**Crosscut sled for a table saw, with a length scale and two repeat stops**

**Who and why**
- Furniture makers and small joineries cutting batches of short parts. Their saws' own mitre gauges are not square enough, and resetting lengths wastes time.

**What it must do**
- Crosscut boards up to 230 mm wide, from 4 mm thick up to planed 38 mm stock, in one pass.
- Keep two lengths set at once, one each side of the blade, each up to 200 mm. Either stop can be put out of the way and brought back without losing its setting.
- Show length on a millimetre scale. The reading can be corrected by 5 mm either way with the stop in place.

**Targets**
- Square within 0.3 mm across a 230 mm board.
- Repeat lengths within 0.3 mm.
- A stop holds a 100 N push from the work, with no more than 50 N on its clamp.
- No bare blade on the user's side, even 25 mm past the point where the saw's arbor lies under the fence's face.
- Mass up to 5.5 kg; empty sled slides with under 20 N.
- Footprint up to 720 x 460 mm, to hang beside the saw.

**Must fit**
- Mitre slots 19.05 wide x 9.53 mm deep, centred 155 mm left and 125 mm right of the blade.
- 254 mm blade cutting a 3 mm kerf.

**Environment**
- Indoor workshop, fine dust, humidity changing with the seasons.

**Business**
- 500 a year.
- Factory cost up to €220, for sale at about €450.
- Made by a small maker of woodworking jigs. There is money for one dedicated tool, and no skilled labour to set each sled square by hand.

**Design reasoning**

**What the saw and the cut fix**

A 38 mm board on a deck needs a blade higher than deck plus board. With a 12 mm deck and a 41 mm high slot through the fence, the blade may stand 53 mm above the table, 3 mm more than the board needs. An 18 mm deck would be stiffer but adds about 0.85 kg and breaks the mass limit. A 9 mm deck is too thin for the runners' screws, which reach 9 mm into it.

From front to back the sled needs a bar to join the deck's halves (15 mm), room for the board (260), a fence (45) and cover for the blade (90). That makes 410 mm.

**Two slots and one sheet**

A half sled on one slot would be lighter, but lengths are wanted on both sides of the blade, so the deck spans both slots. It is one plywood sheet, 650 mm wide, with the slit running from the front edge to 27 mm short of the tail's end. The slit is routed 2.5 mm wide and the blade trims it to size, so its edges back up the wood.

Nobody will set the fence square by hand. The runner grooves, the slit and the dowel holes for fence and brace are therefore routed in one set-up. The fence's two 6 mm dowels stand 550 mm apart in 6.1 mm holes. Their play can turn it by 0.2/550, or 0.08 mm over a 230 mm board.

The runners are 18.95 mm wide and 270 mm long. Between the rounded ends 258 mm of that bears, so their 0.10 mm of play adds 0.1/258 x 230 = 0.09 mm. Hardwood runners are cheaper, but a 1% seasonal swelling is 0.19 mm and would jam them. Acetal hardly takes up water and slides well. The runners project 8.5 mm and clear the slot floors by 1 mm, so the waxed deck carries the weight.

**Fence and brace as bridges over the slit**

The slit leaves the deck nearly in two, so fence and brace bridge it with 33 mm of uncut wood above the blade slot. Both are 74 mm high. If the sled is lifted by one end, the far half puts less than 5 Nm on the bridges. The 15 mm brace alone would see 6 x 5000/(15 x 33²) = 1.8 MPa, which plywood carries easily, as it breaks at 20 or more.

An aluminium fence section would stay straighter, but it needs a second die. The cost aim settles it: the fence is glued from plywood layers of 18, 18 and 9 mm. It is 600 mm long because each side needs 200 mm of work, a 15 mm arm and a 58 mm stop.

**Where the blade comes out**

With the arbor under the fence's face, the blade reaches √(127² − 74²) = 103 mm behind that face at table level. A 90 mm tail carries the deck to 135 mm, so 32 mm of overrun stays covered. A guard of two 18 mm cheeks and a 9 mm core stands on the tail, and the core is hollowed for the blade. Its back slopes, so it offers no hold to push by.

**A stop that gets out of the way**

A plain sliding stop loses its setting when moved aside, so each stop has an arm that swings up. If the arm turned on an axis across the track, the work's push would swing it. With the axis along the track, the push runs along the pivot into the block.

The arm is 12.8 mm aluminium. Lowered, its neck lies on top of the track and its foot hangs 2 mm above the deck, clear of chips. Thin stock pushes about 84 mm below the track's top. At the finger notch that gives 100 x 84 x 6/(15.4 x 12.8²) = 20 MPa, against a yield of about 240.

The arm's centre of mass lies 28 mm in front of the pivot and 38 mm below it, so it balances at 144°. At 150° it rests on a lug on the block and stays up. It turns on a steel sleeve, and a wave washer takes up end play.

**Holding 100 N with a small lever**

The stop sits on a T-slotted aluminium track and is drawn down by an M6 stud into a slide bar. A 30 mm knob with 50 N at its rim gives 0.75 Nm, or 625 N of clamping. With friction of 0.1 on two faces that holds 125 N, too close in a dusty shop. A 48 mm lever, pushed at 40 mm, gives 2 Nm and 1670 N, which holds 330 N. Each track lip then sees about 830 x 1.3 x 6/(22 x 2.5²) = 47 MPa.

The clamp stands 47 mm from the block's blade end, so the arm's 8.4 Nm of tipping lifts there with only 180 N. A rib in the slot's 19.2 mm mouth resists twisting.

Unclamped, a stop could slide off the track. A pan-head screw in the slot's floor, 290 mm from the blade at each end, therefore catches the slide bar. That costs 9 mm of length on the left and 13 mm on the right.

**Reading the length**

Millimetre ticks are engraved 0.3 mm deep in the track, so there is no tape to peel off. Every tenth carries its figure, 2.4 mm high. A slotted pointer slides in a holder under the stop's top plate. One thumb screw locks the holder and the other locks the pointer. The pointer travels 26 mm and can pass the arm's face by 9 mm one way and 17 mm the other. The user makes a test cut, measures it and sets the pointer to that reading.

**Spending the one tool**

The track gets the die. Milling it from 45 x 12.8 mm bar would turn 61% of the metal into chips. Extruded in 6063-T6, it needs only sawing, drilling and engraving. A second T-slot underneath, for M8 heads, is not used on this sled.

All else comes from sheet and bar:
- **Plywood and runners:** routed from sheet. Inside corners follow the cutter.
- **Blocks, plates, arms, holders, pointers and slide bars:** milled from 6061-T6; all but the slide bars are black anodised.
- **Pivot sleeves, brass thumb screws and acetal collars:** turned. The sleeves are then ground, and the arms' bores honed after anodising.

The clamp levers are bought, since a cast handle would need another tool. Other screws, washers, nuts and dowels are catalogue parts.

**Order of assembly**

1. Glue and dowel the fence layers.
2. Glue and dowel fence and brace to the deck, glue on the guard, and screw all from below.
3. Tap the runners into their grooves and screw them.
4. Screw the track to the fence.
5. Build each stop: plate, holder, pointer, sleeve and arm, then slide bar and lever.
6. Slide the stops in from the track's ends, put in the end screws and calibrate.

**Check against the brief**

- **Board size:** met. There is 260 mm between brace and fence, and the slot is 41 mm high. The arm's flat face starts 2.5 mm above the deck, so it meets 4 mm stock.
- **Two lengths to 200 mm:** met, 212 mm on each side, where the slide bars meet the end screws. Flipping an arm up leaves its block clamped, so the setting stays.
- **Scale:** met. With bare ticks a length would have to be counted off, so figures are engraved every 10 mm along with them, for a little more machine time.
- **Correction of 5 mm either way:** met, 9 mm one way and 17 mm the other.
- **Square within 0.3 mm:** to be tested. Dowel and runner play use 0.17 mm.
- **Repeat within 0.3 mm:** missed if the push varies between nothing and 100 N; to be tested with an even push. A pivot with 0.03 mm of play over 12.5 mm would let the arm give 0.20 mm at the middle of a 38 mm board and 0.25 mm at the foot's far corner. The runners' 0.10 mm of side play would make that 0.35 mm. Sleeve and bore are therefore finished to at most 0.015 mm of play, for 0.125 + 0.10 = 0.225 mm; that costs more. A 100 N push also bends the arm by 4 x 100 x 84³/(69000 x 26 x 12.8³) = 0.06 mm and twists its neck. With 13.5 mm of free neck and a torsion constant of 7600 mm⁴ for its 19 x 12.8 mm section, that adds 100 x 93.5² x 13.5/(26000 x 7600) = 0.06 mm, as the neck's axis lies 9.5 mm above the track. Together they make 0.225 + 0.06 + 0.06 = 0.345 mm, so an even push is needed even then. The miss stays open: a thicker arm on a longer sleeve has to be worked out before release.
- **100 N with 50 N on the clamp:** met by calculation, 330 N.
- **Covered blade:** met, 32 mm of overrun.
- **End of the stroke:** missed. Past 5 mm the blade cuts into the guard's core and the tail, and nothing on the sled stops the stroke. A stop clamped to the saw's table must end it there; where it can grip has to be worked out. The model that follows doesn't have this stop, and its release waits for it.
- **Mass:** met on estimate, 4.96 kg of 5.5; 5.3 litres of plywood make 3.6 kg of it, and at 750 kg/m³ the sled would still weigh only 5.3 kg.
- **Sliding force:** to be tested; 49 N x 0.25 gives 12 N.
- **Footprint:** met, 650 x 410 mm, or 674 wide with a lever turned outward at the track's end. The model has no hole to hang it by yet; its place must be chosen.
- **Saw fit:** met for this slot spacing only: runners 155 mm left and 125 mm right of the blade, 18.95 mm wide in 19.05 and 8.5 mm deep in 9.53.
- **Humidity and dust:** not shown. The runners' play lets the 280 mm of plywood between them change by only 0.10 mm. Its seasonal movement has to be worked out, and sliding tested with dust in the slots.
- **Cost:** not costed. Plywood, one die and bought levers serve it, but parts, labour and the die's share at 500 a year must be added up against €220.

Other trade-offs remain. Each stop weighs about 375 g, because block, plate and arm are solid. An extrusion at its upper limit loosens the rib beyond its nominal 0.2 mm; whether the clamp's friction alone then keeps the stop from turning is still to be calculated. Stock over 40 mm must be turned and cut twice: a blade raised for 65 mm would leave only 9 mm of bridge.

design.py (build123d, millimetres) builds the pieces and their assembly, and ends with product, the parts list, where each made piece names the folder of its shop programs. Its other words: bodies: what moves as one, the first standing still; joins: how the copies of a body hold; joints: a tree, each at 0 in the pose drawn; stops: copies that meet at the end of a range; order: each copy with the way it comes from, and how far; show: about six seconds of the product at work; prop: only held or worked on; carries: the load of its use; yearly: how many are made in a year; spec: the ratings, loads, sizes and flows of such a product.

FILE: design.py
from math import cos, radians, sin, sqrt, tan

from build123d import *


# x runs from the fence's face toward the user, y from the kerf to the user's right.
HANDS = LEFT, RIGHT = -1, 1
CORNER = (Align.MIN, Align.MIN)
STANDING = (Align.CENTER, Align.MIN)
EDGE = 0.5  # chamfer on the stops' pieces
PITCH = {4: 0.7, 5: 0.8, 6: 1.0}
CLEAR = {3: 3.4, 3.5: 3.9, 4: 4.3, 5: 5.5, 6: 6.6}
PILOT = {3: 2.1, 3.5: 2.5}
SINK = 0.2  # countersunk heads lie so far under the face

# Sled
DECK_D, DECK_T = 320, 12  # its underside is waxed
DECK_REACH = {LEFT: 300, RIGHT: 350}
KERF, KERF_H = 3, 41  # for work up to 40 thick; thicker work is turned over and cut twice
DECK_KERF = 2.5  # the saw's blade trims it to its own width at the first cut
FENCE_L, FENCE_H, FENCE_R = 600, 74, 4
LAYER_T, BACK_T = 18, 9
FENCE_T = 2 * LAYER_T + BACK_T
BRACE_T, BRACE_R = 15, 12
BRACE_X = FENCE_T - DECK_D
DECK_SCREW, DECK_SCREW_L = 3.5, 35
DECK_PILOT = DECK_SCREW_L + SINK - DECK_T
DECK_SCREW_X = (BRACE_X + BRACE_T / 2, 1.5 * LAYER_T)
DECK_SCREW_Y = (-250, -150, -50, 50, 150, 250)
DOWEL_D, DOWEL_L, DOWEL_HOLE = 6, 40, 6.1
DOWEL_Y = 275  # dowels set fence and brace square to the kerf
LAYER_DOWELS = ((-200, FENCE_H / 2), (200, FENCE_H / 2))  # these keep the fence's layers flush
EDGE_DOWEL_DEPTH, FACE_DOWEL_DEPTH = DOWEL_L - DECK_T + 1, DOWEL_L - LAYER_T - BACK_T + 0.5
RUNNER_L, RUNNER_W, RUNNER_H, RUNNER_R = 270, 18.95, 8.5, 6  # for 3/4 x 3/8 inch mitre slots
GROOVE_DEPTH = 2  # the runners are let into grooves that are routed in one set-up with kerf and dowel holes
RUNNER_T = RUNNER_H + GROOVE_DEPTH
RUNNER_X = BRACE_X + DECK_D / 2
RUNNER_Y = {LEFT: -155, RIGHT: 125}  # the slots of the saw that the sled is made for
RUNNER_SCREW, RUNNER_SCREW_L, PAN_D, PAN_H = 3.5, 13, 6.6, 2.9
RUNNER_RECESS, RUNNER_SEAT = 7.5, 4.5
RUNNER_PILOT = RUNNER_SCREW_L + RUNNER_SEAT - RUNNER_H
RUNNER_SCREW_X = (-120, -60, 0, 60, 120)
WORK_W, WORK_L, WORK_H = 38, 200, 65

# Guard: two cheeks and a core on the deck's tail. With the arbor under the fence's face it covers a 10 inch blade raised to 80
BLADE_R, OVERRUN = 127, 5
KERF_END = round(OVERRUN + sqrt(BLADE_R ** 2 - (BLADE_R - DECK_T - KERF_H) ** 2))
TAIL_L, TAIL_W, TAIL_R = 90, 60, 6
GUARD_L, GUARD_H, GUARD_FLAT, GUARD_END, GUARD_R = 85, 70, 15, 6, 4
GUARD_Y = (BACK_T + LAYER_T) / 2
GUARD_SCREW_X = (15, 45)

# Track: a 3/4 inch mitre T-slot on top, a T-slot for M8 heads underneath
TRACK_W, TRACK_H, TRACK_R = 45, 12.8, 0.4
TRACK_END = FENCE_L / 2
TRACK_L = FENCE_L - FENCE_R
FLOOR, LIP = 3, 2.5
SLOT_X, SLOT_W, MOUTH = 13.5, 23.5, 19.2
UNDER_X, UNDER_W, UNDER_MOUTH = 36, 14.4, 8.2
TRACK_SCREW, TRACK_SCREW_L = 3, 25
TRACK_PILOT = TRACK_SCREW_L - FLOOR - 2  # the screw's point goes on beyond it
TRACK_SCREW_Y = (-260, -40, 40, 260)
END_SCREW, END_SCREW_L, END_SCREW_Y = 3.5, 16, 290  # their heads keep the stops on the track
SCALE_LINES, SCALE_REACH = (35, 43.5), 290  # the scale counts from the kerf both ways
TICK_DEPTH, TICK_ANGLE = 0.3, 60  # twice as deep as the extrusion strays in height
SCALE_ROWS = ((27, 1, 5), (43, -1, 1))  # foot, direction and spacing of a row of ticks
TICKS = (4.5, 2, 2, 2, 2, 3, 2, 2, 2, 2)
FIGURE_X, FIGURE_W, FIGURE_H, FIGURE_LINE, FIGURE_STEP = 36.8, 1.4, 2.4, 0.4, 1.9  # between the line and the long ticks
STROKES = dict(a=(0, 1), b=(1, 0.5), c=(1, -0.5), d=(0, -1), e=(-1, -0.5), f=(-1, 0.5), g=(0, 0))
FIGURES = ("abcdef", "bc", "abdeg", "abcdg", "bcfg", "acdfg", "acdefg", "abc", "abcdefg", "abcdfg")  # strokes of 0 to 9

# Stop: y runs from the arm's end of the block away from the blade, z from the top of the track
STOP_Y = {LEFT: -225, RIGHT: 129}
STOP_L, STOP_R, SMALL_R = 58, 2, 1
BLOCK_W, BLOCK_H = 29, 19
PLATE_W, PLATE_T = 46, 8
STOP_H = BLOCK_H + PLATE_T
PLATE_SCREW, PLATE_SCREW_L, PLATE_SCREW_Y = 5, 12, 33.5
PLATE_SCREW_X = (7, BLOCK_W - 7)
SCREW_RECESS, LEVER_RECESS, RECESS_DEPTH = 11.5, 15.5, 5.5
SEAT_Z = STOP_H - RECESS_DEPTH
PLATE_GRIP = PLATE_SCREW_L - PLATE_T + RECESS_DEPTH
CLAMP, CLAMP_Y = 6, 47
BAR_L, BAR_W, BAR_NECK, BAR_H, BAR_GAP = 2 * (STOP_L - CLAMP_Y), 22.5, 18.8, 8.4, 0.5
BAR_FLANGE = BAR_H + BAR_GAP - LIP
RIB_W, RIB_H, RIB_START, RIB_END = 19, 2.3, 3, STOP_L - BAR_L - 0.1  # runs in the track's mouth and keeps the bar square
TAP_PAST, DRILL_PAST = 2, 5  # thread and drilled hole beyond a screw's tip

# Flip arm
PIVOT_X, PIVOT_Z = 15.5, 9.5
PIVOT, PIVOT_L, PIVOT_BORE = 6, 30, 10
ARM_T, ARM_W, ARM_GAP, ARM_LIFT, ARM_R = 12.8, 26, 3, 2, 2  # the foot passes chips but stops 3 mm stock
ARM_FRONT = -PIVOT_X - ARM_GAP - ARM_W
ARM_FOOT = ARM_LIFT - FENCE_H - TRACK_H - PIVOT_Z
NOTCH_W, NOTCH_DEPTH, NOSE = 17, 11.5, 6.5
FLIP, LUG_X, LUG_L = 150, 22.5, 7
FLANGE_D, FLANGE_T = 18, 2  # the pivot screw clamps a flanged sleeve to the block
JOURNAL_D, JOURNAL_L, NECK_D, SLEEVE_BORE = PIVOT_BORE - 0.015, ARM_T - 0.3, 7.9, 6.2  # more play would spoil the repeat lengths
WASHER_D, WASHER_BORE, WASHER_T = 12, 6.4, 1.6
THRUST_D, THRUST_BORE, SHIM_BORE, SHIM_T = 14, 8, 6.1, 0.5
WAVE_BORE, WAVE_T, WAVE_FREE, WAVE_GAP = 8.2, 0.25, 1.0, 0.8  # presses the arm on the flange with about 60 N
ARM_FACE = FLANGE_T + ARM_T
SLEEVE_L = ARM_FACE + SHIM_T + WAVE_GAP
PIVOT_GRIP = round(PIVOT_L - SLEEVE_L - SHIM_T, 1)

# Pointer: the outer thumb screw clamps the holder; the inner one passes through it and clamps the pointer with a nut
HOLDER_L, HOLDER_W, HOLDER_H = 42, 15, 18
HOLDER_X = PLATE_W - HOLDER_W / 2
GUIDE_W, GUIDE_H = 10.2, 7.5  # the pointer slides in this groove, clear of the raised arm
THUMB, THUMB_L, THUMB_THREAD, THUMB_SPAN = 4, 32, 19.5, 24
SHANK_D, SHANK_L = 5.3, 11  # runs in the plate's slot
THUMB_D, THUMB_H = 14, 10
KNURL_ROWS, KNURL_PITCH, KNURL_DEPTH = 5, 1.5, 0.3  # ring grooves cross a straight knurl; its teeth are left undrawn
THUMB_Y = ((HOLDER_L - THUMB_SPAN) / 2, (HOLDER_L + THUMB_SPAN) / 2)
COLLAR_D, COLLAR_H, COLLAR_BORE = 13, 6, 5.5
PLATE_SLOT, PLATE_SLOT_W = 42, 5.5  # between centres; it starts at the inner thumb screw
PLATE_SLOT_Y = THUMB_Y[0] + PLATE_SLOT / 2
POINTER_L, POINTER_W, POINTER_H, POINTER_OUT = 72, 10, 8, 27
POINTER_Z = BLOCK_H - HOLDER_H + GUIDE_H - POINTER_H
TOE_L, TOE_T, HEEL_R, INSTEP_R = 4, 4, 3, 2.5
POINTER_SLOT = 58
NUT_W, NUT_H, CHANNEL_W, CHANNEL_H = 7, 2.2, 7.2, 3.5  # the channel keeps the square nut from turning

# Adjustable lever
LEVER_L, LEVER_H, LEVER_RISE, HUB_D = 48, 29, 12, 14  # its tip passes 1 short of the raised arm
STUD_L, STUD_FOOT, STUD_D, CORE_D = 32, 3, 10, 7
CAP_D, CAP_H, CAP_RECESS = 7.5, 3, 9.5
LEVER_ANGLE = {LEFT: 128, RIGHT: 80}

DECK_Z = RUNNER_H + DECK_T
FENCE_TOP = DECK_Z + FENCE_H
TRACK_TOP = FENCE_TOP + TRACK_H


def blind_hole(d, depth):
    """A drilled hole with its point, down from each current location."""
    with BuildPart(mode=Mode.PRIVATE) as hole:
        with BuildSketch(Plane.XZ):
            Polygon((0, 0), (0, -depth - d / 2 * tan(radians(31))), (d / 2, -depth), (d / 2, 0), align=None)
        revolve()
    add(hole.part, mode=Mode.SUBTRACT)


def screw_hole(d):
    return dict(radius=CLEAR[d] / 2, counter_sink_radius=d + SINK, counter_sink_angle=90)


def rims(part):
    """The outer edges of the lowest and the highest face."""
    faces = part.faces().sort_by(Axis.Z)
    return faces[0].outer_wire().edges() + faces[-1].outer_wire().edges()


DECK_SCREWS = [(x, y) for x in DECK_SCREW_X for y in DECK_SCREW_Y] + [(FENCE_T + x, h * GUARD_Y) for x in GUARD_SCREW_X for h in HANDS]
DECK_DOWELS = [(x, h * DOWEL_Y) for x in DECK_SCREW_X for h in HANDS]
RUNNER_SCREWS = [(RUNNER_X + x, RUNNER_Y[h]) for h in HANDS for x in RUNNER_SCREW_X]


def from_below(points):
    return Locations(*[Location(p, (180, 0, 0)) for p in points])


def deck_outline():
    with BuildSketch(mode=Mode.PRIVATE) as plan:
        with Locations((BRACE_X, -DECK_REACH[LEFT])):
            Rectangle(DECK_D, sum(DECK_REACH.values()), align=CORNER)
        with Locations((FENCE_T, -TAIL_W / 2)):
            Rectangle(TAIL_L, TAIL_W, align=CORNER)
        fillet([v for v in plan.vertices() if abs(v.Y) < TAIL_W], TAIL_R)
    return plan.sketch


def make_deck():
    """One sheet: the kerf ends in the tail, under the guard."""
    with BuildPart() as deck:
        with BuildSketch():
            add(deck_outline())
            with Locations((BRACE_X, 0)):
                SlotOverall(2 * (KERF_END - BRACE_X), DECK_KERF, mode=Mode.SUBTRACT)
        extrude(amount=DECK_T)
        with BuildSketch(), Locations(*[(RUNNER_X, y) for y in RUNNER_Y.values()]):
            RectangleRounded(RUNNER_L, RUNNER_W, RUNNER_R)
        extrude(amount=GROOVE_DEPTH, mode=Mode.SUBTRACT)
        with from_below(DECK_SCREWS):
            CounterSinkHole(**screw_hole(DECK_SCREW))
        with from_below(DECK_DOWELS):
            Hole(DOWEL_HOLE / 2)
        with from_below(RUNNER_SCREWS):
            blind_hole(PILOT[RUNNER_SCREW], RUNNER_PILOT)
    return deck.part


def strip_outline(radius, ends):
    """The top corner is rounded at the given ends."""
    with BuildSketch(mode=Mode.PRIVATE) as side:
        Rectangle(FENCE_L, FENCE_H, align=STANDING)
        fillet([v for v in side.vertices().group_by(Axis.Y)[-1] if round(v.X / TRACK_END) in ends], radius)
    return side.sketch


def make_strip(thickness, radius, ends, layer_dowels=0, on_deck_screws=False, under_track=False):
    """A plywood strip on edge that bridges the kerf; layer_dowels is the depth of their holes."""
    with BuildPart() as strip:
        with BuildSketch(Plane.YZ):
            add(strip_outline(radius, ends))
            SlotOverall(2 * KERF_H, KERF, rotation=90, mode=Mode.SUBTRACT)  # round end
        extrude(amount=thickness)
        if layer_dowels:
            with Locations(Plane.YZ.offset(thickness)), Locations(*LAYER_DOWELS):
                Hole(DOWEL_HOLE / 2, layer_dowels)
        if on_deck_screws:
            with from_below((thickness / 2, y) for y in DECK_SCREW_Y):
                blind_hole(PILOT[DECK_SCREW], DECK_PILOT)
            with from_below((thickness / 2, h * DOWEL_Y) for h in HANDS):
                blind_hole(DOWEL_HOLE, EDGE_DOWEL_DEPTH)
        if under_track:
            with Locations(*[(SLOT_X, y, FENCE_H) for y in TRACK_SCREW_Y]):
                blind_hole(PILOT[TRACK_SCREW], TRACK_PILOT)
            with Locations(*[(SLOT_X, h * END_SCREW_Y, FENCE_H) for h in HANDS]):
                blind_hole(PILOT[END_SCREW], END_SCREW_L - FLOOR)
    return strip.part


def make_fence_face():
    return make_strip(LAYER_T, FENCE_R, [LEFT], FACE_DOWEL_DEPTH, under_track=True)


def make_fence_core():
    return make_strip(LAYER_T, FENCE_R, [LEFT], LAYER_T, on_deck_screws=True)


def make_fence_back():
    return make_strip(BACK_T, FENCE_R, [LEFT], BACK_T)


def make_brace():
    return make_strip(BRACE_T, BRACE_R, [LEFT, RIGHT], on_deck_screws=True)


def guard_outline():
    """Lies flat; its back slopes, so that it offers no hold to push by."""
    with BuildSketch(mode=Mode.PRIVATE) as side:
        Polygon((0, 0), (GUARD_L, 0), (GUARD_L, GUARD_END), (GUARD_FLAT, GUARD_H), (0, GUARD_H), align=None)
        fillet([v for v in side.vertices() if v.X > 0 and v.Y > 0], GUARD_R)
    return side.sketch


def make_guard():
    with BuildPart() as guard:
        with BuildSketch():
            add(guard_outline())
        extrude(amount=LAYER_T)
        with Locations(*[Location((x, 0, LAYER_T / 2), (90, 0, 0)) for x in GUARD_SCREW_X]):
            blind_hole(PILOT[DECK_SCREW], DECK_PILOT)
    return guard.part


def make_guard_core():
    """Closes the blade's room between the cheeks, above and behind."""
    with BuildPart() as core:
        with BuildSketch():
            add(guard_outline())
            with Locations((OVERRUN - FENCE_T, KERF_H - BLADE_R)):
                Circle(BLADE_R, mode=Mode.SUBTRACT)
        extrude(amount=BACK_T)
    return core.part


def make_runner():
    with BuildPart() as runner:
        with BuildSketch():
            RectangleRounded(RUNNER_L, RUNNER_W, RUNNER_R)
        extrude(amount=RUNNER_T)
        with from_below((x, 0) for x in RUNNER_SCREW_X):
            CounterBoreHole(CLEAR[RUNNER_SCREW] / 2, RUNNER_RECESS / 2, RUNNER_SEAT)
    return runner.part


def make_dowel():
    with BuildPart() as dowel:
        with BuildSketch():
            Circle(DOWEL_D / 2)
        extrude(amount=DOWEL_L)
        chamfer(rims(dowel), EDGE)
    return dowel.part


def track_section():
    with BuildSketch() as section:
        Rectangle(TRACK_W, TRACK_H, align=CORNER)
        with Locations((SLOT_X, FLOOR)):
            Rectangle(SLOT_W, TRACK_H - FLOOR - LIP, align=STANDING, mode=Mode.SUBTRACT)
            Rectangle(MOUTH, TRACK_H, align=STANDING, mode=Mode.SUBTRACT)
        with Locations((UNDER_X, FLOOR)):
            Rectangle(UNDER_W, TRACK_H - FLOOR - LIP, align=STANDING, mode=Mode.SUBTRACT)
            Rectangle(UNDER_MOUTH, 2 * FLOOR, mode=Mode.SUBTRACT)
        fillet(section.vertices(), TRACK_R)
    return section.sketch


def vee(length):
    """An engraved line along x."""
    half = TICK_DEPTH * tan(radians(TICK_ANGLE / 2))
    with BuildPart(mode=Mode.PRIVATE) as line:
        with BuildSketch(Plane.YZ):
            Polygon((-half, 0), (0, -TICK_DEPTH), (half, 0), align=None)
        extrude(amount=length)
    return line.part


def figure(digit):
    """An engraved figure of straight strokes."""
    reach, rise = (FIGURE_W - FIGURE_LINE) / 2, (FIGURE_H - FIGURE_LINE) / 2
    with BuildPart(mode=Mode.PRIVATE) as cut:
        with BuildSketch():
            for stroke in FIGURES[digit]:
                x, y = STROKES[stroke]
                with Locations((x * reach, y * rise)):
                    Rectangle(FIGURE_LINE if x else FIGURE_W, rise + FIGURE_LINE if x else FIGURE_LINE)
        extrude(amount=-TICK_DEPTH)
    return cut.part


def make_track():
    ticks = {length: vee(length) for length in set(TICKS)}
    figures = [figure(digit) for digit in range(10)]
    with BuildPart() as track:
        with BuildSketch(Plane.XZ.offset(-TRACK_END)):
            add(track_section())
        extrude(amount=TRACK_L)
        with Locations(*[(SLOT_X, y, FLOOR) for y in TRACK_SCREW_Y]):
            CounterSinkHole(**screw_hole(TRACK_SCREW))
        with Locations(*[(SLOT_X, h * END_SCREW_Y, FLOOR) for h in HANDS]):
            Hole(CLEAR[END_SCREW] / 2)
        with Locations(*[Location((x, TRACK_END, TRACK_H), -90) for x in SCALE_LINES]):
            add(vee(TRACK_L), mode=Mode.SUBTRACT)
        add([Location((x, y, TRACK_H), 90 - 90 * way) * ticks[TICKS[y % len(TICKS)]]
             for x, way, step in SCALE_ROWS for y in range(-SCALE_REACH, SCALE_REACH + 1, step)], mode=Mode.SUBTRACT)
        add([Location((FIGURE_X, y + (n - (len(str(abs(y))) - 1) / 2) * FIGURE_STEP, TRACK_H), 90) * figures[int(digit)]
             for y in range(-SCALE_REACH, SCALE_REACH + 1, len(TICKS)) for n, digit in enumerate(str(abs(y)))], mode=Mode.SUBTRACT)
    return track.part


def lug_height(x):
    """The lug's top is the plane of the raised arm's back."""
    return PIVOT_Z + (PIVOT_Z - (x - PIVOT_X) * sin(radians(FLIP))) / cos(radians(FLIP))


def make_block(hand):
    with BuildPart() as block:
        with BuildSketch() as plan:
            with Locations((BLOCK_W / 2, hand * STOP_L / 2)):
                Rectangle(BLOCK_W, STOP_L)
            fillet(plan.vertices().sort_by_distance((BLOCK_W, 0))[1:], STOP_R)
        extrude(amount=BLOCK_H)
        chamfer(block.edges().group_by(Axis.Z)[-1], EDGE)
        with BuildSketch(Plane.XZ):
            Polygon((LUG_X, 0), (BLOCK_W, 0), (BLOCK_W, lug_height(BLOCK_W)), (LUG_X, lug_height(LUG_X)), align=None)
        extrude(amount=hand * LUG_L)
        with BuildSketch(), Locations((SLOT_X, hand * (RIB_START + RIB_END) / 2)):
            RectangleRounded(RIB_W, RIB_END - RIB_START, SMALL_R)
        extrude(amount=-RIB_H)
        with Locations((SLOT_X, hand * CLAMP_Y, BLOCK_H)):
            Hole(CLEAR[CLAMP] / 2)
        with Locations(*[(x, hand * PLATE_SCREW_Y, BLOCK_H) for x in PLATE_SCREW_X]):
            Hole(PLATE_SCREW / 2, PLATE_GRIP + TAP_PAST)
            blind_hole(PLATE_SCREW - PITCH[PLATE_SCREW], PLATE_GRIP + DRILL_PAST)
        with Locations(Location((PIVOT_X, 0, PIVOT_Z), (90 * hand, 0, 0))):
            Hole(PIVOT / 2, PIVOT_GRIP + TAP_PAST)
            blind_hole(PIVOT - PITCH[PIVOT], PIVOT_GRIP + DRILL_PAST)
    return block.part


def make_left_block():
    return make_block(LEFT)


def make_right_block():
    return make_block(RIGHT)


def make_plate(hand):
    with BuildPart() as plate:
        with BuildSketch():
            with Locations((PLATE_W / 2, hand * STOP_L / 2)):
                RectangleRounded(PLATE_W, STOP_L, STOP_R)
            with Locations((HOLDER_X, hand * PLATE_SLOT_Y)):
                SlotCenterToCenter(PLATE_SLOT, PLATE_SLOT_W, rotation=90, mode=Mode.SUBTRACT)
        extrude(amount=PLATE_T)
        chamfer(rims(plate), EDGE)
        with Locations(*[(x, hand * PLATE_SCREW_Y, PLATE_T) for x in PLATE_SCREW_X]):
            CounterBoreHole(CLEAR[PLATE_SCREW] / 2, SCREW_RECESS / 2, RECESS_DEPTH)
        with Locations((SLOT_X, hand * CLAMP_Y, PLATE_T)):
            CounterBoreHole(CLEAR[CLAMP] / 2, LEVER_RECESS / 2, RECESS_DEPTH)
    return plate.part


def make_left_plate():
    return make_plate(LEFT)


def make_right_plate():
    return make_plate(RIGHT)


def make_slide_bar():
    with BuildPart() as bar:
        with BuildSketch(Plane.XZ):
            Rectangle(BAR_W, BAR_FLANGE, align=STANDING)
            Rectangle(BAR_NECK, BAR_H, align=STANDING)
        extrude(amount=BAR_L / 2, both=True)
        Hole(CLAMP / 2)
    return bar.part

def make_arm():
    """Lies flat, with the pivot at the origin."""
    back = ARM_FRONT + ARM_W
    with BuildPart() as arm:
        with BuildSketch() as side:
            Polygon((0, PIVOT_Z), (ARM_FRONT, PIVOT_Z), (ARM_FRONT, ARM_FOOT), (back, ARM_FOOT), (back, -PIVOT_Z), (0, -PIVOT_Z), align=None)
            Circle(PIVOT_Z)
            with Locations((ARM_FRONT, PIVOT_Z - NOSE - NOTCH_W / 2)):
                SlotOverall(2 * NOTCH_DEPTH, NOTCH_W, mode=Mode.SUBTRACT)
            fillet(side.vertices().sort_by_distance((back, -PIVOT_Z))[0], ARM_GAP)
            fillet(side.vertices().group_by(Axis.X)[0] + side.vertices().sort_by_distance((back, ARM_FOOT))[:1], ARM_R)
        extrude(amount=ARM_T)
        chamfer(rims(arm), EDGE)
        Hole(PIVOT_BORE / 2)
    return arm.part


def make_pivot_sleeve():
    with BuildPart() as sleeve:
        for d, length in ((FLANGE_D, FLANGE_T), (JOURNAL_D, FLANGE_T + JOURNAL_L), (NECK_D, SLEEVE_L)):
            with BuildSketch():
                Circle(d / 2)
            extrude(amount=length)
        Hole(SLEEVE_BORE / 2)
    return sleeve.part


def make_holder():
    """Its tapped hole, toward +y, takes the outer thumb screw."""
    with BuildPart() as holder:
        with BuildSketch():
            RectangleRounded(HOLDER_W, HOLDER_L, SMALL_R)
        extrude(amount=HOLDER_H)
        chamfer(holder.edges().group_by(Axis.Z)[-1], EDGE)
        with BuildSketch():
            Rectangle(GUIDE_W, HOLDER_L)
        extrude(amount=GUIDE_H, mode=Mode.SUBTRACT)
        with Locations((0, THUMB_SPAN / 2, HOLDER_H)):
            Hole(THUMB / 2)
        with Locations((0, -THUMB_SPAN / 2, HOLDER_H)):
            Hole(CLEAR[THUMB] / 2)
    return holder.part


def make_pointer(hand):
    """The toe's outer face reads the scale; it slides back far enough to come in line with the arm's face."""
    half = POINTER_W / 2
    corners = [(-half, 0), (half + TOE_L, 0), (half + TOE_L, TOE_T), (half, TOE_T), (half, POINTER_L), (-half, POINTER_L)]
    with BuildPart() as pointer:
        with BuildSketch() as plan:
            Polygon(*[(x, hand * y) for x, y in corners][::hand], align=None)
            for (x, y), radius in zip(corners, (HEEL_R, SMALL_R, SMALL_R, INSTEP_R, SMALL_R, SMALL_R)):
                fillet(plan.vertices().sort_by_distance((x, hand * y))[0], radius)
            with Locations((0, hand * POINTER_L / 2)):
                SlotCenterToCenter(POINTER_SLOT, CLEAR[THUMB], rotation=90, mode=Mode.SUBTRACT)
        extrude(amount=POINTER_H)
        chamfer(pointer.edges().group_by(Axis.Z)[-1], EDGE)
        with BuildSketch(), Locations((0, hand * POINTER_L / 2)):
            SlotCenterToCenter(POINTER_SLOT, CHANNEL_W, rotation=90)
        extrude(amount=CHANNEL_H, mode=Mode.SUBTRACT)
    return pointer.part


def make_left_pointer():
    return make_pointer(LEFT)


def make_right_pointer():
    return make_pointer(RIGHT)

def make_thumb_screw():
    with BuildPart() as screw:
        with BuildSketch():
            Circle(THUMB_D / 2)
        extrude(amount=THUMB_H)
        chamfer(rims(screw), EDGE)
        with BuildSketch(Plane.XZ), Locations((THUMB_D / 2, THUMB_H / 2)), GridLocations(0, KNURL_PITCH, 1, KNURL_ROWS):
            RegularPolygon(KNURL_DEPTH, 3, rotation=180)
        revolve(mode=Mode.SUBTRACT)
        for d, length in ((SHANK_D, SHANK_L), (THUMB, THUMB_L)):
            with BuildSketch():
                Circle(d / 2)
            extrude(amount=-length)
        chamfer(screw.edges().sort_by(Axis.Z)[0], EDGE)
    return screw.part


def make_square_nut():
    with BuildPart() as nut:
        with BuildSketch():
            Rectangle(NUT_W, NUT_W)
            Circle(THUMB / 2, mode=Mode.SUBTRACT)
        extrude(amount=NUT_H)
    return nut.part


def make_ring(outer, bore, height):
    with BuildPart() as ring:
        with BuildSketch():
            Circle(outer / 2)
            Circle(bore / 2, mode=Mode.SUBTRACT)
        extrude(amount=height)
    return ring.part


def make_collar():
    return make_ring(COLLAR_D, COLLAR_BORE, COLLAR_H)


def make_workpiece():
    with BuildPart() as work:
        with BuildSketch():
            Rectangle(WORK_W, WORK_L, align=CORNER)
        extrude(amount=WORK_H)
    return work.part


def make_lever_handle():
    slope, hub = tan(radians(LEVER_RISE)), HUB_D / 2
    sections = [(3, 10.5, 11), (LEVER_L - 11, 8, 8), (LEVER_L - 10, 8, 9), (LEVER_L - 1, 7.5, 8.5), (LEVER_L, 6, 7)]  # reach, width, depth
    with BuildPart() as handle:
        for reach, width, depth in sections:
            with BuildSketch(Plane.YZ.offset(reach)), Locations((0, LEVER_H + (min(reach, LEVER_L - 1) - 4) * slope - depth / 2)):
                RectangleRounded(width, depth, 1)
        loft(ruled=True)
        with BuildSketch(Plane(origin=(4, 0, LEVER_H), x_dir=(1, 0, slope), z_dir=(-slope, 0, 1))), Locations((14, 0)):
            RectangleRounded(19, 4.5, 1.5)
        extrude(amount=0.7, both=True, mode=Mode.SUBTRACT)
        with BuildSketch(Plane.XZ):
            Polygon((0, STUD_FOOT), (hub - 0.8, STUD_FOOT), (hub, LEVER_H - 7), (hub - 0.4, LEVER_H - 6.5), (hub - 0.4, LEVER_H - EDGE),
                    (hub - 0.9, LEVER_H), (0, LEVER_H), align=None)
        revolve()
        with Locations((0, 0, LEVER_H + 1)):
            CounterBoreHole(CORE_D / 2, CAP_RECESS / 2, CAP_H + 1)
    return handle.part


def make_keyed_pin(steps, key):
    """Round steps (diameter, from, to) up to a head with a hexagon socket."""
    with BuildPart() as pin:
        for d, low, high in steps:
            with BuildSketch(Plane.XY.offset(low)):
                Circle(d / 2)
            extrude(amount=high - low)
        chamfer(rims(pin), EDGE)
        with BuildSketch(Plane.XY.offset(high)):
            RegularPolygon(key / 2, 6, major_radius=False)
        extrude(amount=-0.55 * (high - low), mode=Mode.SUBTRACT)
    return pin.part


def make_lever_stud():
    cap = LEVER_H - CAP_H
    return make_keyed_pin([(CLAMP, -STUD_L, 0), (STUD_D, 0, STUD_FOOT), (CORE_D, STUD_FOOT, cap), (CAP_D, cap, LEVER_H)], 3)


def make_socket_screw(d, length):
    return make_keyed_pin([(d, -length, 0), (1.5 * d + 1, 0, d)], d - 1)


def make_pointed_screw(d, length, head):
    """The head's outline runs from the shank to the top, which has a cross recess."""
    top = head[-1][1]
    with BuildPart() as screw:
        with BuildSketch(Plane.XZ):
            Polygon((0, top), (0, -length), (0.1, -length), (d / 2, 1.2 * d - length), *head, align=None)
        revolve()
        with BuildSketch(Plane.XY.offset(top)), PolarLocations(0, 2, angular_range=180):
            Rectangle(d, d / 5)
        extrude(amount=-0.4 * d, mode=Mode.SUBTRACT)
    return screw.part


def make_wood_screw(d, length):
    return make_pointed_screw(d, length, [(d / 2, -d / 2), (d, 0)])


def make_pan_screw(d, length):
    return make_pointed_screw(d, length, [(d / 2, 0), (PAN_D / 2, 0), (PAN_D / 2, PAN_H / 2), (PAN_D / 3, PAN_H)])


def on_stop(hand, x, y, z):
    """A point of the left or right stop."""
    return (x, STOP_Y[hand] + hand * y, TRACK_TOP + z)


def on_pivot(hand, out):
    """A place on the pivot's axis, facing the blade."""
    return Location(on_stop(hand, PIVOT_X, -out, PIVOT_Z), (90 * hand, 0, 0))


if __name__ == "__main__":
    runner, bar, arm, holder, collar, thumb_screw = make_runner(), make_slide_bar(), make_arm(), make_holder(), make_collar(), make_thumb_screw()
    guard, dowel, sleeve, nut, handle, stud = make_guard(), make_dowel(), make_pivot_sleeve(), make_square_nut(), make_lever_handle(), make_lever_stud()
    deck_screw, runner_screw = make_wood_screw(DECK_SCREW, DECK_SCREW_L), make_pan_screw(RUNNER_SCREW, RUNNER_SCREW_L)
    track_screw, plate_screw = make_wood_screw(TRACK_SCREW, TRACK_SCREW_L), make_socket_screw(PLATE_SCREW, PLATE_SCREW_L)
    end_screw = make_pan_screw(END_SCREW, END_SCREW_L)
    pivot_screw, washer = make_socket_screw(PIVOT, PIVOT_L), make_ring(WASHER_D, WASHER_BORE, WASHER_T)
    thrust_washer, shim = make_ring(THRUST_D, THRUST_BORE, SHIM_T), make_ring(WASHER_D, SHIM_BORE, SHIM_T)
    wave_washer = make_ring(WASHER_D, WAVE_BORE, WAVE_GAP)  # drawn flat, at its fitted height
    levers = [Location(on_stop(h, SLOT_X, CLAMP_Y, SEAT_Z + WASHER_T), LEVER_ANGLE[h]) for h in HANDS]
    upward, on_edge = (180, 0, 0), (90, 0, 0)
    assembly = Compound(children=[
        Location((0, 0, RUNNER_H)) * make_deck(),  # Deck-1
        Location((0, 0, DECK_Z)) * make_fence_face(),  # Fence face-1
        Location((LAYER_T, 0, DECK_Z)) * make_fence_core(),  # Fence core-1
        Location((2 * LAYER_T, 0, DECK_Z)) * make_fence_back(),  # Fence back-1
        Location((BRACE_X, 0, DECK_Z)) * make_brace(),  # Brace-1
        *[Location((FENCE_T - SINK, y, DECK_Z + z), (0, -90, 0)) * dowel for y, z in LAYER_DOWELS],  # Dowel
        *[Location((x, y, RUNNER_H + SINK)) * dowel for x, y in DECK_DOWELS],  # Dowel
        *[Location((FENCE_T, h * GUARD_Y + LAYER_T / 2, DECK_Z), on_edge) * guard for h in HANDS],  # Guard
        Location((FENCE_T, BACK_T / 2, DECK_Z), on_edge) * make_guard_core(),  # Guard core-1
        *[Location((x, y, RUNNER_H + SINK), upward) * deck_screw for x, y in DECK_SCREWS],  # Deck screw
        *[Location((RUNNER_X, RUNNER_Y[h], 0)) * runner for h in HANDS],  # Runner
        *[Location((x, y, RUNNER_SEAT), upward) * runner_screw for x, y in RUNNER_SCREWS],  # Runner screw
        Location((0, 0, FENCE_TOP)) * make_track(),  # Track-1
        *[Location((SLOT_X, y, FENCE_TOP + FLOOR - SINK)) * track_screw for y in TRACK_SCREW_Y],  # Track screw
        *[Location((SLOT_X, h * END_SCREW_Y, FENCE_TOP + FLOOR)) * end_screw for h in HANDS],  # End screw
        Location(on_stop(LEFT, 0, 0, 0)) * make_left_block(),  # Left block-1
        Location(on_stop(RIGHT, 0, 0, 0)) * make_right_block(),  # Right block-1
        Location(on_stop(LEFT, 0, 0, BLOCK_H)) * make_left_plate(),  # Left plate-1
        Location(on_stop(RIGHT, 0, 0, BLOCK_H)) * make_right_plate(),  # Right plate-1
        *[Location(on_stop(h, x, PLATE_SCREW_Y, SEAT_Z)) * plate_screw for h in HANDS for x in PLATE_SCREW_X],  # Plate screw
        *[Location(on_stop(h, SLOT_X, CLAMP_Y, -BAR_GAP - BAR_H)) * bar for h in HANDS],  # Slide bar
        *[Location(on_stop(h, SLOT_X, CLAMP_Y, SEAT_Z)) * washer for h in HANDS],  # Lever washer
        *[place * stud for place in levers],  # Lever stud
        *[place * handle for place in levers],  # Lever handle
        *[on_pivot(h, 0) * sleeve for h in HANDS],  # Pivot sleeve
        *[Location(on_stop(h, PIVOT_X, -FLANGE_T if h == RIGHT else -ARM_FACE, PIVOT_Z), on_edge) * arm for h in HANDS],  # Arm
        *[on_pivot(h, ARM_FACE) * thrust_washer for h in HANDS],  # Thrust washer
        *[on_pivot(h, ARM_FACE + SHIM_T) * wave_washer for h in HANDS],  # Wave washer
        *[on_pivot(h, SLEEVE_L) * shim for h in HANDS],  # Shim
        *[on_pivot(h, SLEEVE_L + SHIM_T) * pivot_screw for h in HANDS],  # Pivot screw
        *[Location(on_stop(h, HOLDER_X, HOLDER_L / 2, BLOCK_H - HOLDER_H), 90 - 90 * h) * holder for h in HANDS],  # Holder
        Location(on_stop(LEFT, HOLDER_X, -POINTER_OUT, POINTER_Z)) * make_left_pointer(),  # Left pointer-1
        Location(on_stop(RIGHT, HOLDER_X, -POINTER_OUT, POINTER_Z)) * make_right_pointer(),  # Right pointer-1
        *[Location(on_stop(h, HOLDER_X, THUMB_Y[0], POINTER_Z + CHANNEL_H - NUT_H)) * nut for h in HANDS],  # Pointer nut
        *[Location(on_stop(h, HOLDER_X, y, STOP_H)) * collar for h in HANDS for y in THUMB_Y],  # Collar
        *[Location(on_stop(h, HOLDER_X, y, STOP_H + COLLAR_H)) * thumb_screw for h in HANDS for y in THUMB_Y],  # Thumb screw
        Location((-WORK_W, STOP_Y[RIGHT] - ARM_FACE - WORK_L, DECK_Z)) * make_workpiece(),  # Workpiece-1
    ])


def made(material, finish, *names, **more):
    return {name: {"folder": name.lower().replace(" ", "_"), "material": material, "finish": finish, **more} for name in names}


def thread(male, d, start, end, y=0):
    return {"male": male, "d": d, "pitch": PITCH[d], "from": [0, y, start], "to": [0, y, end]}


def copies(name, first, last):
    return [f"{name}-{n}" for n in range(first, last + 1)]


PLYWOOD, ACETAL, ALUMINIUM, STEEL, BLACK = "plywood", "acetal (POM)", "aluminium 6061-T6", "free-cutting steel 11SMnPb30", "black anodised"
LEVER = f"adjustable clamp lever M{CLAMP} x {STUD_L}, {LEVER_L} long, black die-cast zinc"
UP, DOWN, ALONG = [0, 0, 1], [0, 0, -1], [0, 1, 0]
APART = STOP_Y[RIGHT] - STOP_Y[LEFT] - 2 * POINTER_OUT  # until the two pointers meet
SLOT_PLAY, GUIDE_PLAY = (PLATE_SLOT_W - SHANK_D) / 2, (GUIDE_W - POINTER_W) / 2
HOLDER_RANGE = [-SLOT_PLAY, PLATE_SLOT - THUMB_SPAN + SLOT_PLAY]
POINTER_RANGE = [POINTER_OUT + THUMB_Y[1] - (POINTER_L + POINTER_SLOT + CLEAR[THUMB] - THUMB) / 2,
                 round(POINTER_OUT - TOE_T - INSTEP_R + sqrt(2 * INSTEP_R * GUIDE_PLAY), 1)]

bodies, stops, fitting = {"sled": [], "work": ["Workpiece-1"]}, [], []
joints = [{"name": "take off", "type": "slide", "on": "sled", "moves": "work", "at": [0, 0, DECK_Z], "axis": UP, "range": [0, 250], "loose": True}]
for n, (hand, side) in enumerate(zip(HANDS, ("Left", "Right")), 1):
    s, outward, inward = side.lower(), [0, hand, 0], [0, -hand, 0]
    block, plate, pointer = f"{side} block-1", f"{side} plate-1", f"{side} pointer-1"
    slide_end = END_SCREW_Y - PAN_D / 2 - abs(STOP_Y[hand]) - STOP_L  # the slide bar meets the end screw's head
    plate_screws, collars, thumbs = (copies(name, 2 * n - 1, 2 * n) for name in ("Plate screw", "Collar", "Thumb screw"))
    lever = [f"Lever stud-{n}", f"Lever handle-{n}"]  # they turn as one; the handle also lifts to be re-indexed
    pivot = [f"{name}-{n}" for name in ("Pivot sleeve", "Thrust washer", "Wave washer", "Shim", "Pivot screw")]
    bodies |= {
        f"{s} stop": [block, plate, *plate_screws, f"Slide bar-{n}", f"Lever washer-{n}", *pivot],
        f"{s} lever": lever, f"{s} arm": [f"Arm-{n}"], f"{s} holder": [f"Holder-{n}", f"Pointer nut-{n}", *collars], f"{s} pointer": [pointer],
        f"{s} inner thumb screw": thumbs[:1], f"{s} outer thumb screw": thumbs[1:]}
    joints += [
        {"name": f"{s} slide", "type": "slide", "on": "sled", "moves": f"{s} stop", "at": on_stop(hand, SLOT_X, CLAMP_Y, 0), "axis": outward,
         "range": [-APART, slide_end], "after": {f"{s} clamp": 90, f"{s} flip": 90}, "holds_by": [f"Slide bar-{n}", "Track-1"]},
        {"name": f"{s} clamp", "type": "screw", "on": f"{s} stop", "moves": f"{s} lever", "at": on_stop(hand, SLOT_X, CLAMP_Y, 0), "axis": UP,
         "pitch": PITCH[CLAMP], "range": [0, 360 * (BAR_H + 1) / PITCH[CLAMP]], "comes_out": True},
        {"name": f"{s} flip", "type": "hinge", "on": f"{s} stop", "moves": f"{s} arm", "at": on_stop(hand, PIVOT_X, -FLANGE_T, PIVOT_Z), "axis": ALONG,
         "range": [0, FLIP], "holds_by": [f"Thrust washer-{n}", f"Arm-{n}"]},
        {"name": f"{s} zero", "type": "slide", "on": f"{s} stop", "moves": f"{s} holder", "at": on_stop(hand, HOLDER_X, THUMB_Y[0], BLOCK_H), "axis": outward,
         "range": HOLDER_RANGE, "after": {f"{s} inner lock": 90, f"{s} outer lock": 90}, "holds_by": [f"Holder-{n}", plate]},
        {"name": f"{s} reach", "type": "slide", "on": f"{s} holder", "moves": f"{s} pointer", "at": on_stop(hand, HOLDER_X, THUMB_Y[0], POINTER_Z + POINTER_H), "axis": outward,
         "range": POINTER_RANGE, "after": {f"{s} inner lock": 90}, "holds_by": [f"Pointer nut-{n}", pointer]},
        *[{"name": f"{s} {which} lock", "type": "screw", "on": f"{s} holder", "moves": f"{s} {which} thumb screw", "at": on_stop(hand, HOLDER_X, y, BLOCK_H),
           "axis": UP, "pitch": PITCH[THUMB], "range": [0, 360 * (THUMB_L - COLLAR_H - PLATE_T + 1) / PITCH[THUMB]], "comes_out": True} for which, y in zip(("inner", "outer"), THUMB_Y)]]
    stops += [
        {"joint": f"{s} slide", "at": -APART, "between": [pointer, f"{'Right' if hand == LEFT else 'Left'} pointer-1"]},
        {"joint": f"{s} slide", "at": slide_end, "between": [f"Slide bar-{n}", f"End screw-{n}"]},
        {"joint": f"{s} flip", "at": 0, "between": [f"Arm-{n}", "Track-1"]},
        {"joint": f"{s} flip", "at": FLIP, "between": [f"Arm-{n}", block]},
        *[{"joint": f"{s} zero", "at": end, "between": [thumb, plate]} for end, thumb in zip(HOLDER_RANGE, thumbs)],
        *[{"joint": f"{s} reach", "at": end, "between": [pointer, other]} for end, other in zip(POINTER_RANGE, (thumbs[1], f"Holder-{n}"))]]
    fitting += [
        {"group": f"{s} stop", "steps": [
            {"put": [block]},
            *[{"put": put, "from": way, "travel": 60} for put, way in (
                ([plate], UP), (plate_screws, UP), ([f"Holder-{n}"], DOWN), (collars, UP), (thumbs[1:], UP),
                ([pointer], DOWN), ([f"Pointer nut-{n}"], DOWN), (thumbs[:1], UP),
                *[([copy], inward) for copy in (pivot[0], f"Arm-{n}", *pivot[1:])],
                ([f"Slide bar-{n}"], DOWN), ([f"Lever washer-{n}"], UP), (lever, UP))]]},
        {"put": [f"@{s} stop"], "from": outward, "travel": TRACK_END - abs(STOP_Y[hand]) + STOP_L}]

FENCE, GUARD = ["Fence face-1", "Fence core-1", "Fence back-1"], ["Guard-1", "Guard core-1", "Guard-2"]

product = {
    "name": "Crosscut sled with fence track and two flip stops",
    "yearly": 500,
    "pieces": {
        **made(PLYWOOD, "plywood", "Deck", "Fence face", "Fence core", "Fence back", "Brace", "Guard", "Guard core"),
        **made(ACETAL, "black plastic", "Runner", "Collar"),
        **made("aluminium 6063-T6", "aluminium", "Track"),
        **made(ALUMINIUM, "aluminium", "Slide bar"),
        **made(ALUMINIUM, BLACK, "Left block", "Right block", "Left plate", "Right plate", "Left pointer", "Right pointer", "Arm"),
        **made(ALUMINIUM, BLACK, "Holder", threads=[thread(False, THUMB, GUIDE_H, HOLDER_H, THUMB_SPAN / 2)]),
        **made(STEEL, "blackened steel", "Pivot sleeve"),
        **made("brass C360", "brass", "Thumb screw", threads=[thread(True, THUMB, -THUMB_L, THUMB_THREAD - THUMB_L)]),
        "Workpiece": {"bought": f"planed hardwood {WORK_W} x {WORK_H} x {WORK_L}", "material": "mahogany", "finish": "mahogany", "prop": True},
        "Lever stud": {"bought": LEVER, "material": "steel", "finish": "blackened steel", "grams": 16, "threads": [thread(True, CLAMP, 0, -STUD_L)]},
        "Lever handle": {"bought": LEVER, "material": "zinc", "finish": "black paint", "grams": 28},
        "Lever washer": {"bought": f"ISO7089 M{CLAMP}"},
        "Thrust washer": {"bought": f"DIN 988 shim ring {THRUST_BORE} x {THRUST_D} x {SHIM_T}", "material": "spring steel", "finish": "blackened steel"},
        "Wave washer": {"bought": f"wave washer {WAVE_BORE} x {WASHER_D} x {WAVE_T}, {WAVE_FREE} high when free", "material": "spring steel", "finish": "blackened steel"},
        "Shim": {"bought": f"DIN 988 shim ring {PIVOT} x {WASHER_D} x {SHIM_T}", "material": "stainless steel 304", "finish": "stainless steel"},
        "Pivot screw": {"bought": f"ISO4762 M{PIVOT}x{PIVOT_L}", "finish": "stainless steel"},  # A2-70, like the other socket screws
        "Plate screw": {"bought": f"ISO4762 M{PLATE_SCREW}x{PLATE_SCREW_L}", "finish": "stainless steel"},
        "Pointer nut": {"bought": f"DIN 562 square nut M{THUMB}", "material": "steel", "finish": "zinc steel", "threads": [thread(False, THUMB, 0, NUT_H)]},
        "Dowel": {"bought": f"fluted beech dowel {DOWEL_D} x {DOWEL_L}", "material": "beech", "finish": "beech"},
        "Deck screw": {"bought": f"WOOD {DECK_SCREW}x{DECK_SCREW_L}"},
        "Runner screw": {"bought": f"TAPPING {RUNNER_SCREW}x{RUNNER_SCREW_L}"},
        "End screw": {"bought": f"TAPPING {END_SCREW}x{END_SCREW_L}"},
        "Track screw": {"bought": f"WOOD {TRACK_SCREW}x{TRACK_SCREW_L}"}},
    "bodies": bodies,
    "joins": [
        *[[a, b, "glue"] for layers in (FENCE, GUARD) for a, b in zip(layers, layers[1:])],
        *[[wood, "Deck-1", "glue"] for wood in (*FENCE, *GUARD, "Brace-1")],
        *[[layer, "Fence back-1", "glue"] for layer in GUARD],
        *[[dowel, layer, "glue"] for dowel in copies("Dowel", 1, 2) for layer in FENCE],
        *[[f"Dowel-{n}", wood, "glue"] for n, strip in enumerate(["Brace-1"] * 2 + ["Fence core-1"] * 2, 3) for wood in (strip, "Deck-1")]],
    "joints": joints,
    "stops": stops,

    "order": [
        {"put": ["Fence core-1"]},
        *[{"put": put, "from": way, "travel": 100} for put, way in (
            (["Fence face-1"], [-1, 0, 0]), (["Fence back-1"], [1, 0, 0]), (copies("Dowel", 1, 2), [1, 0, 0]),
            (["Deck-1"], DOWN), (["Brace-1"], UP), (copies("Dowel", 3, 6), DOWN), *[([layer], UP) for layer in GUARD], (copies("Deck screw", 1, len(DECK_SCREWS)), DOWN),
            (copies("Runner", 1, 2), DOWN), (copies("Runner screw", 1, len(RUNNER_SCREWS)), DOWN), (["Track-1"], UP), (copies("Track screw", 1, 4), UP))],
        *fitting,
        {"put": copies("End screw", 1, 2), "from": UP, "travel": 100},
        {"put": ["Workpiece-1"], "from": UP, "travel": 130}],
    "carries": [{"on": ["Deck-1"], "newtons": 150}],
    "spec": {
        "size": [DECK_D + TAIL_L, sum(DECK_REACH.values()), None],
        "loads": [
            *[{"on": f"Arm-{n}", "newtons": 100, "way": [0, hand, 0], "at": on_stop(hand, -ARM_GAP - ARM_W / 2, -ARM_FACE, DECK_Z + WORK_H / 2 - TRACK_TOP)}
              for n, hand in enumerate(HANDS, 1)],
            *[{"joint": f"{s} {move}", "newtons": 50} for s in ("left", "right") for move in ("clamp", "flip")]]},
    "show": [
        {"move": {"left clamp": 90}, "seconds": 0.6},
        {"move": {"left flip": FLIP}, "seconds": 0.9},
        {"move": {"left slide": -120}, "seconds": 1.2},
        {"move": {"left clamp": 0}, "seconds": 0.6},
        {"move": {"left flip": 0}, "seconds": 0.9},
        {"move": {"right flip": FLIP}, "seconds": 1},
        {"move": {"right flip": 0}, "seconds": 1}],
}
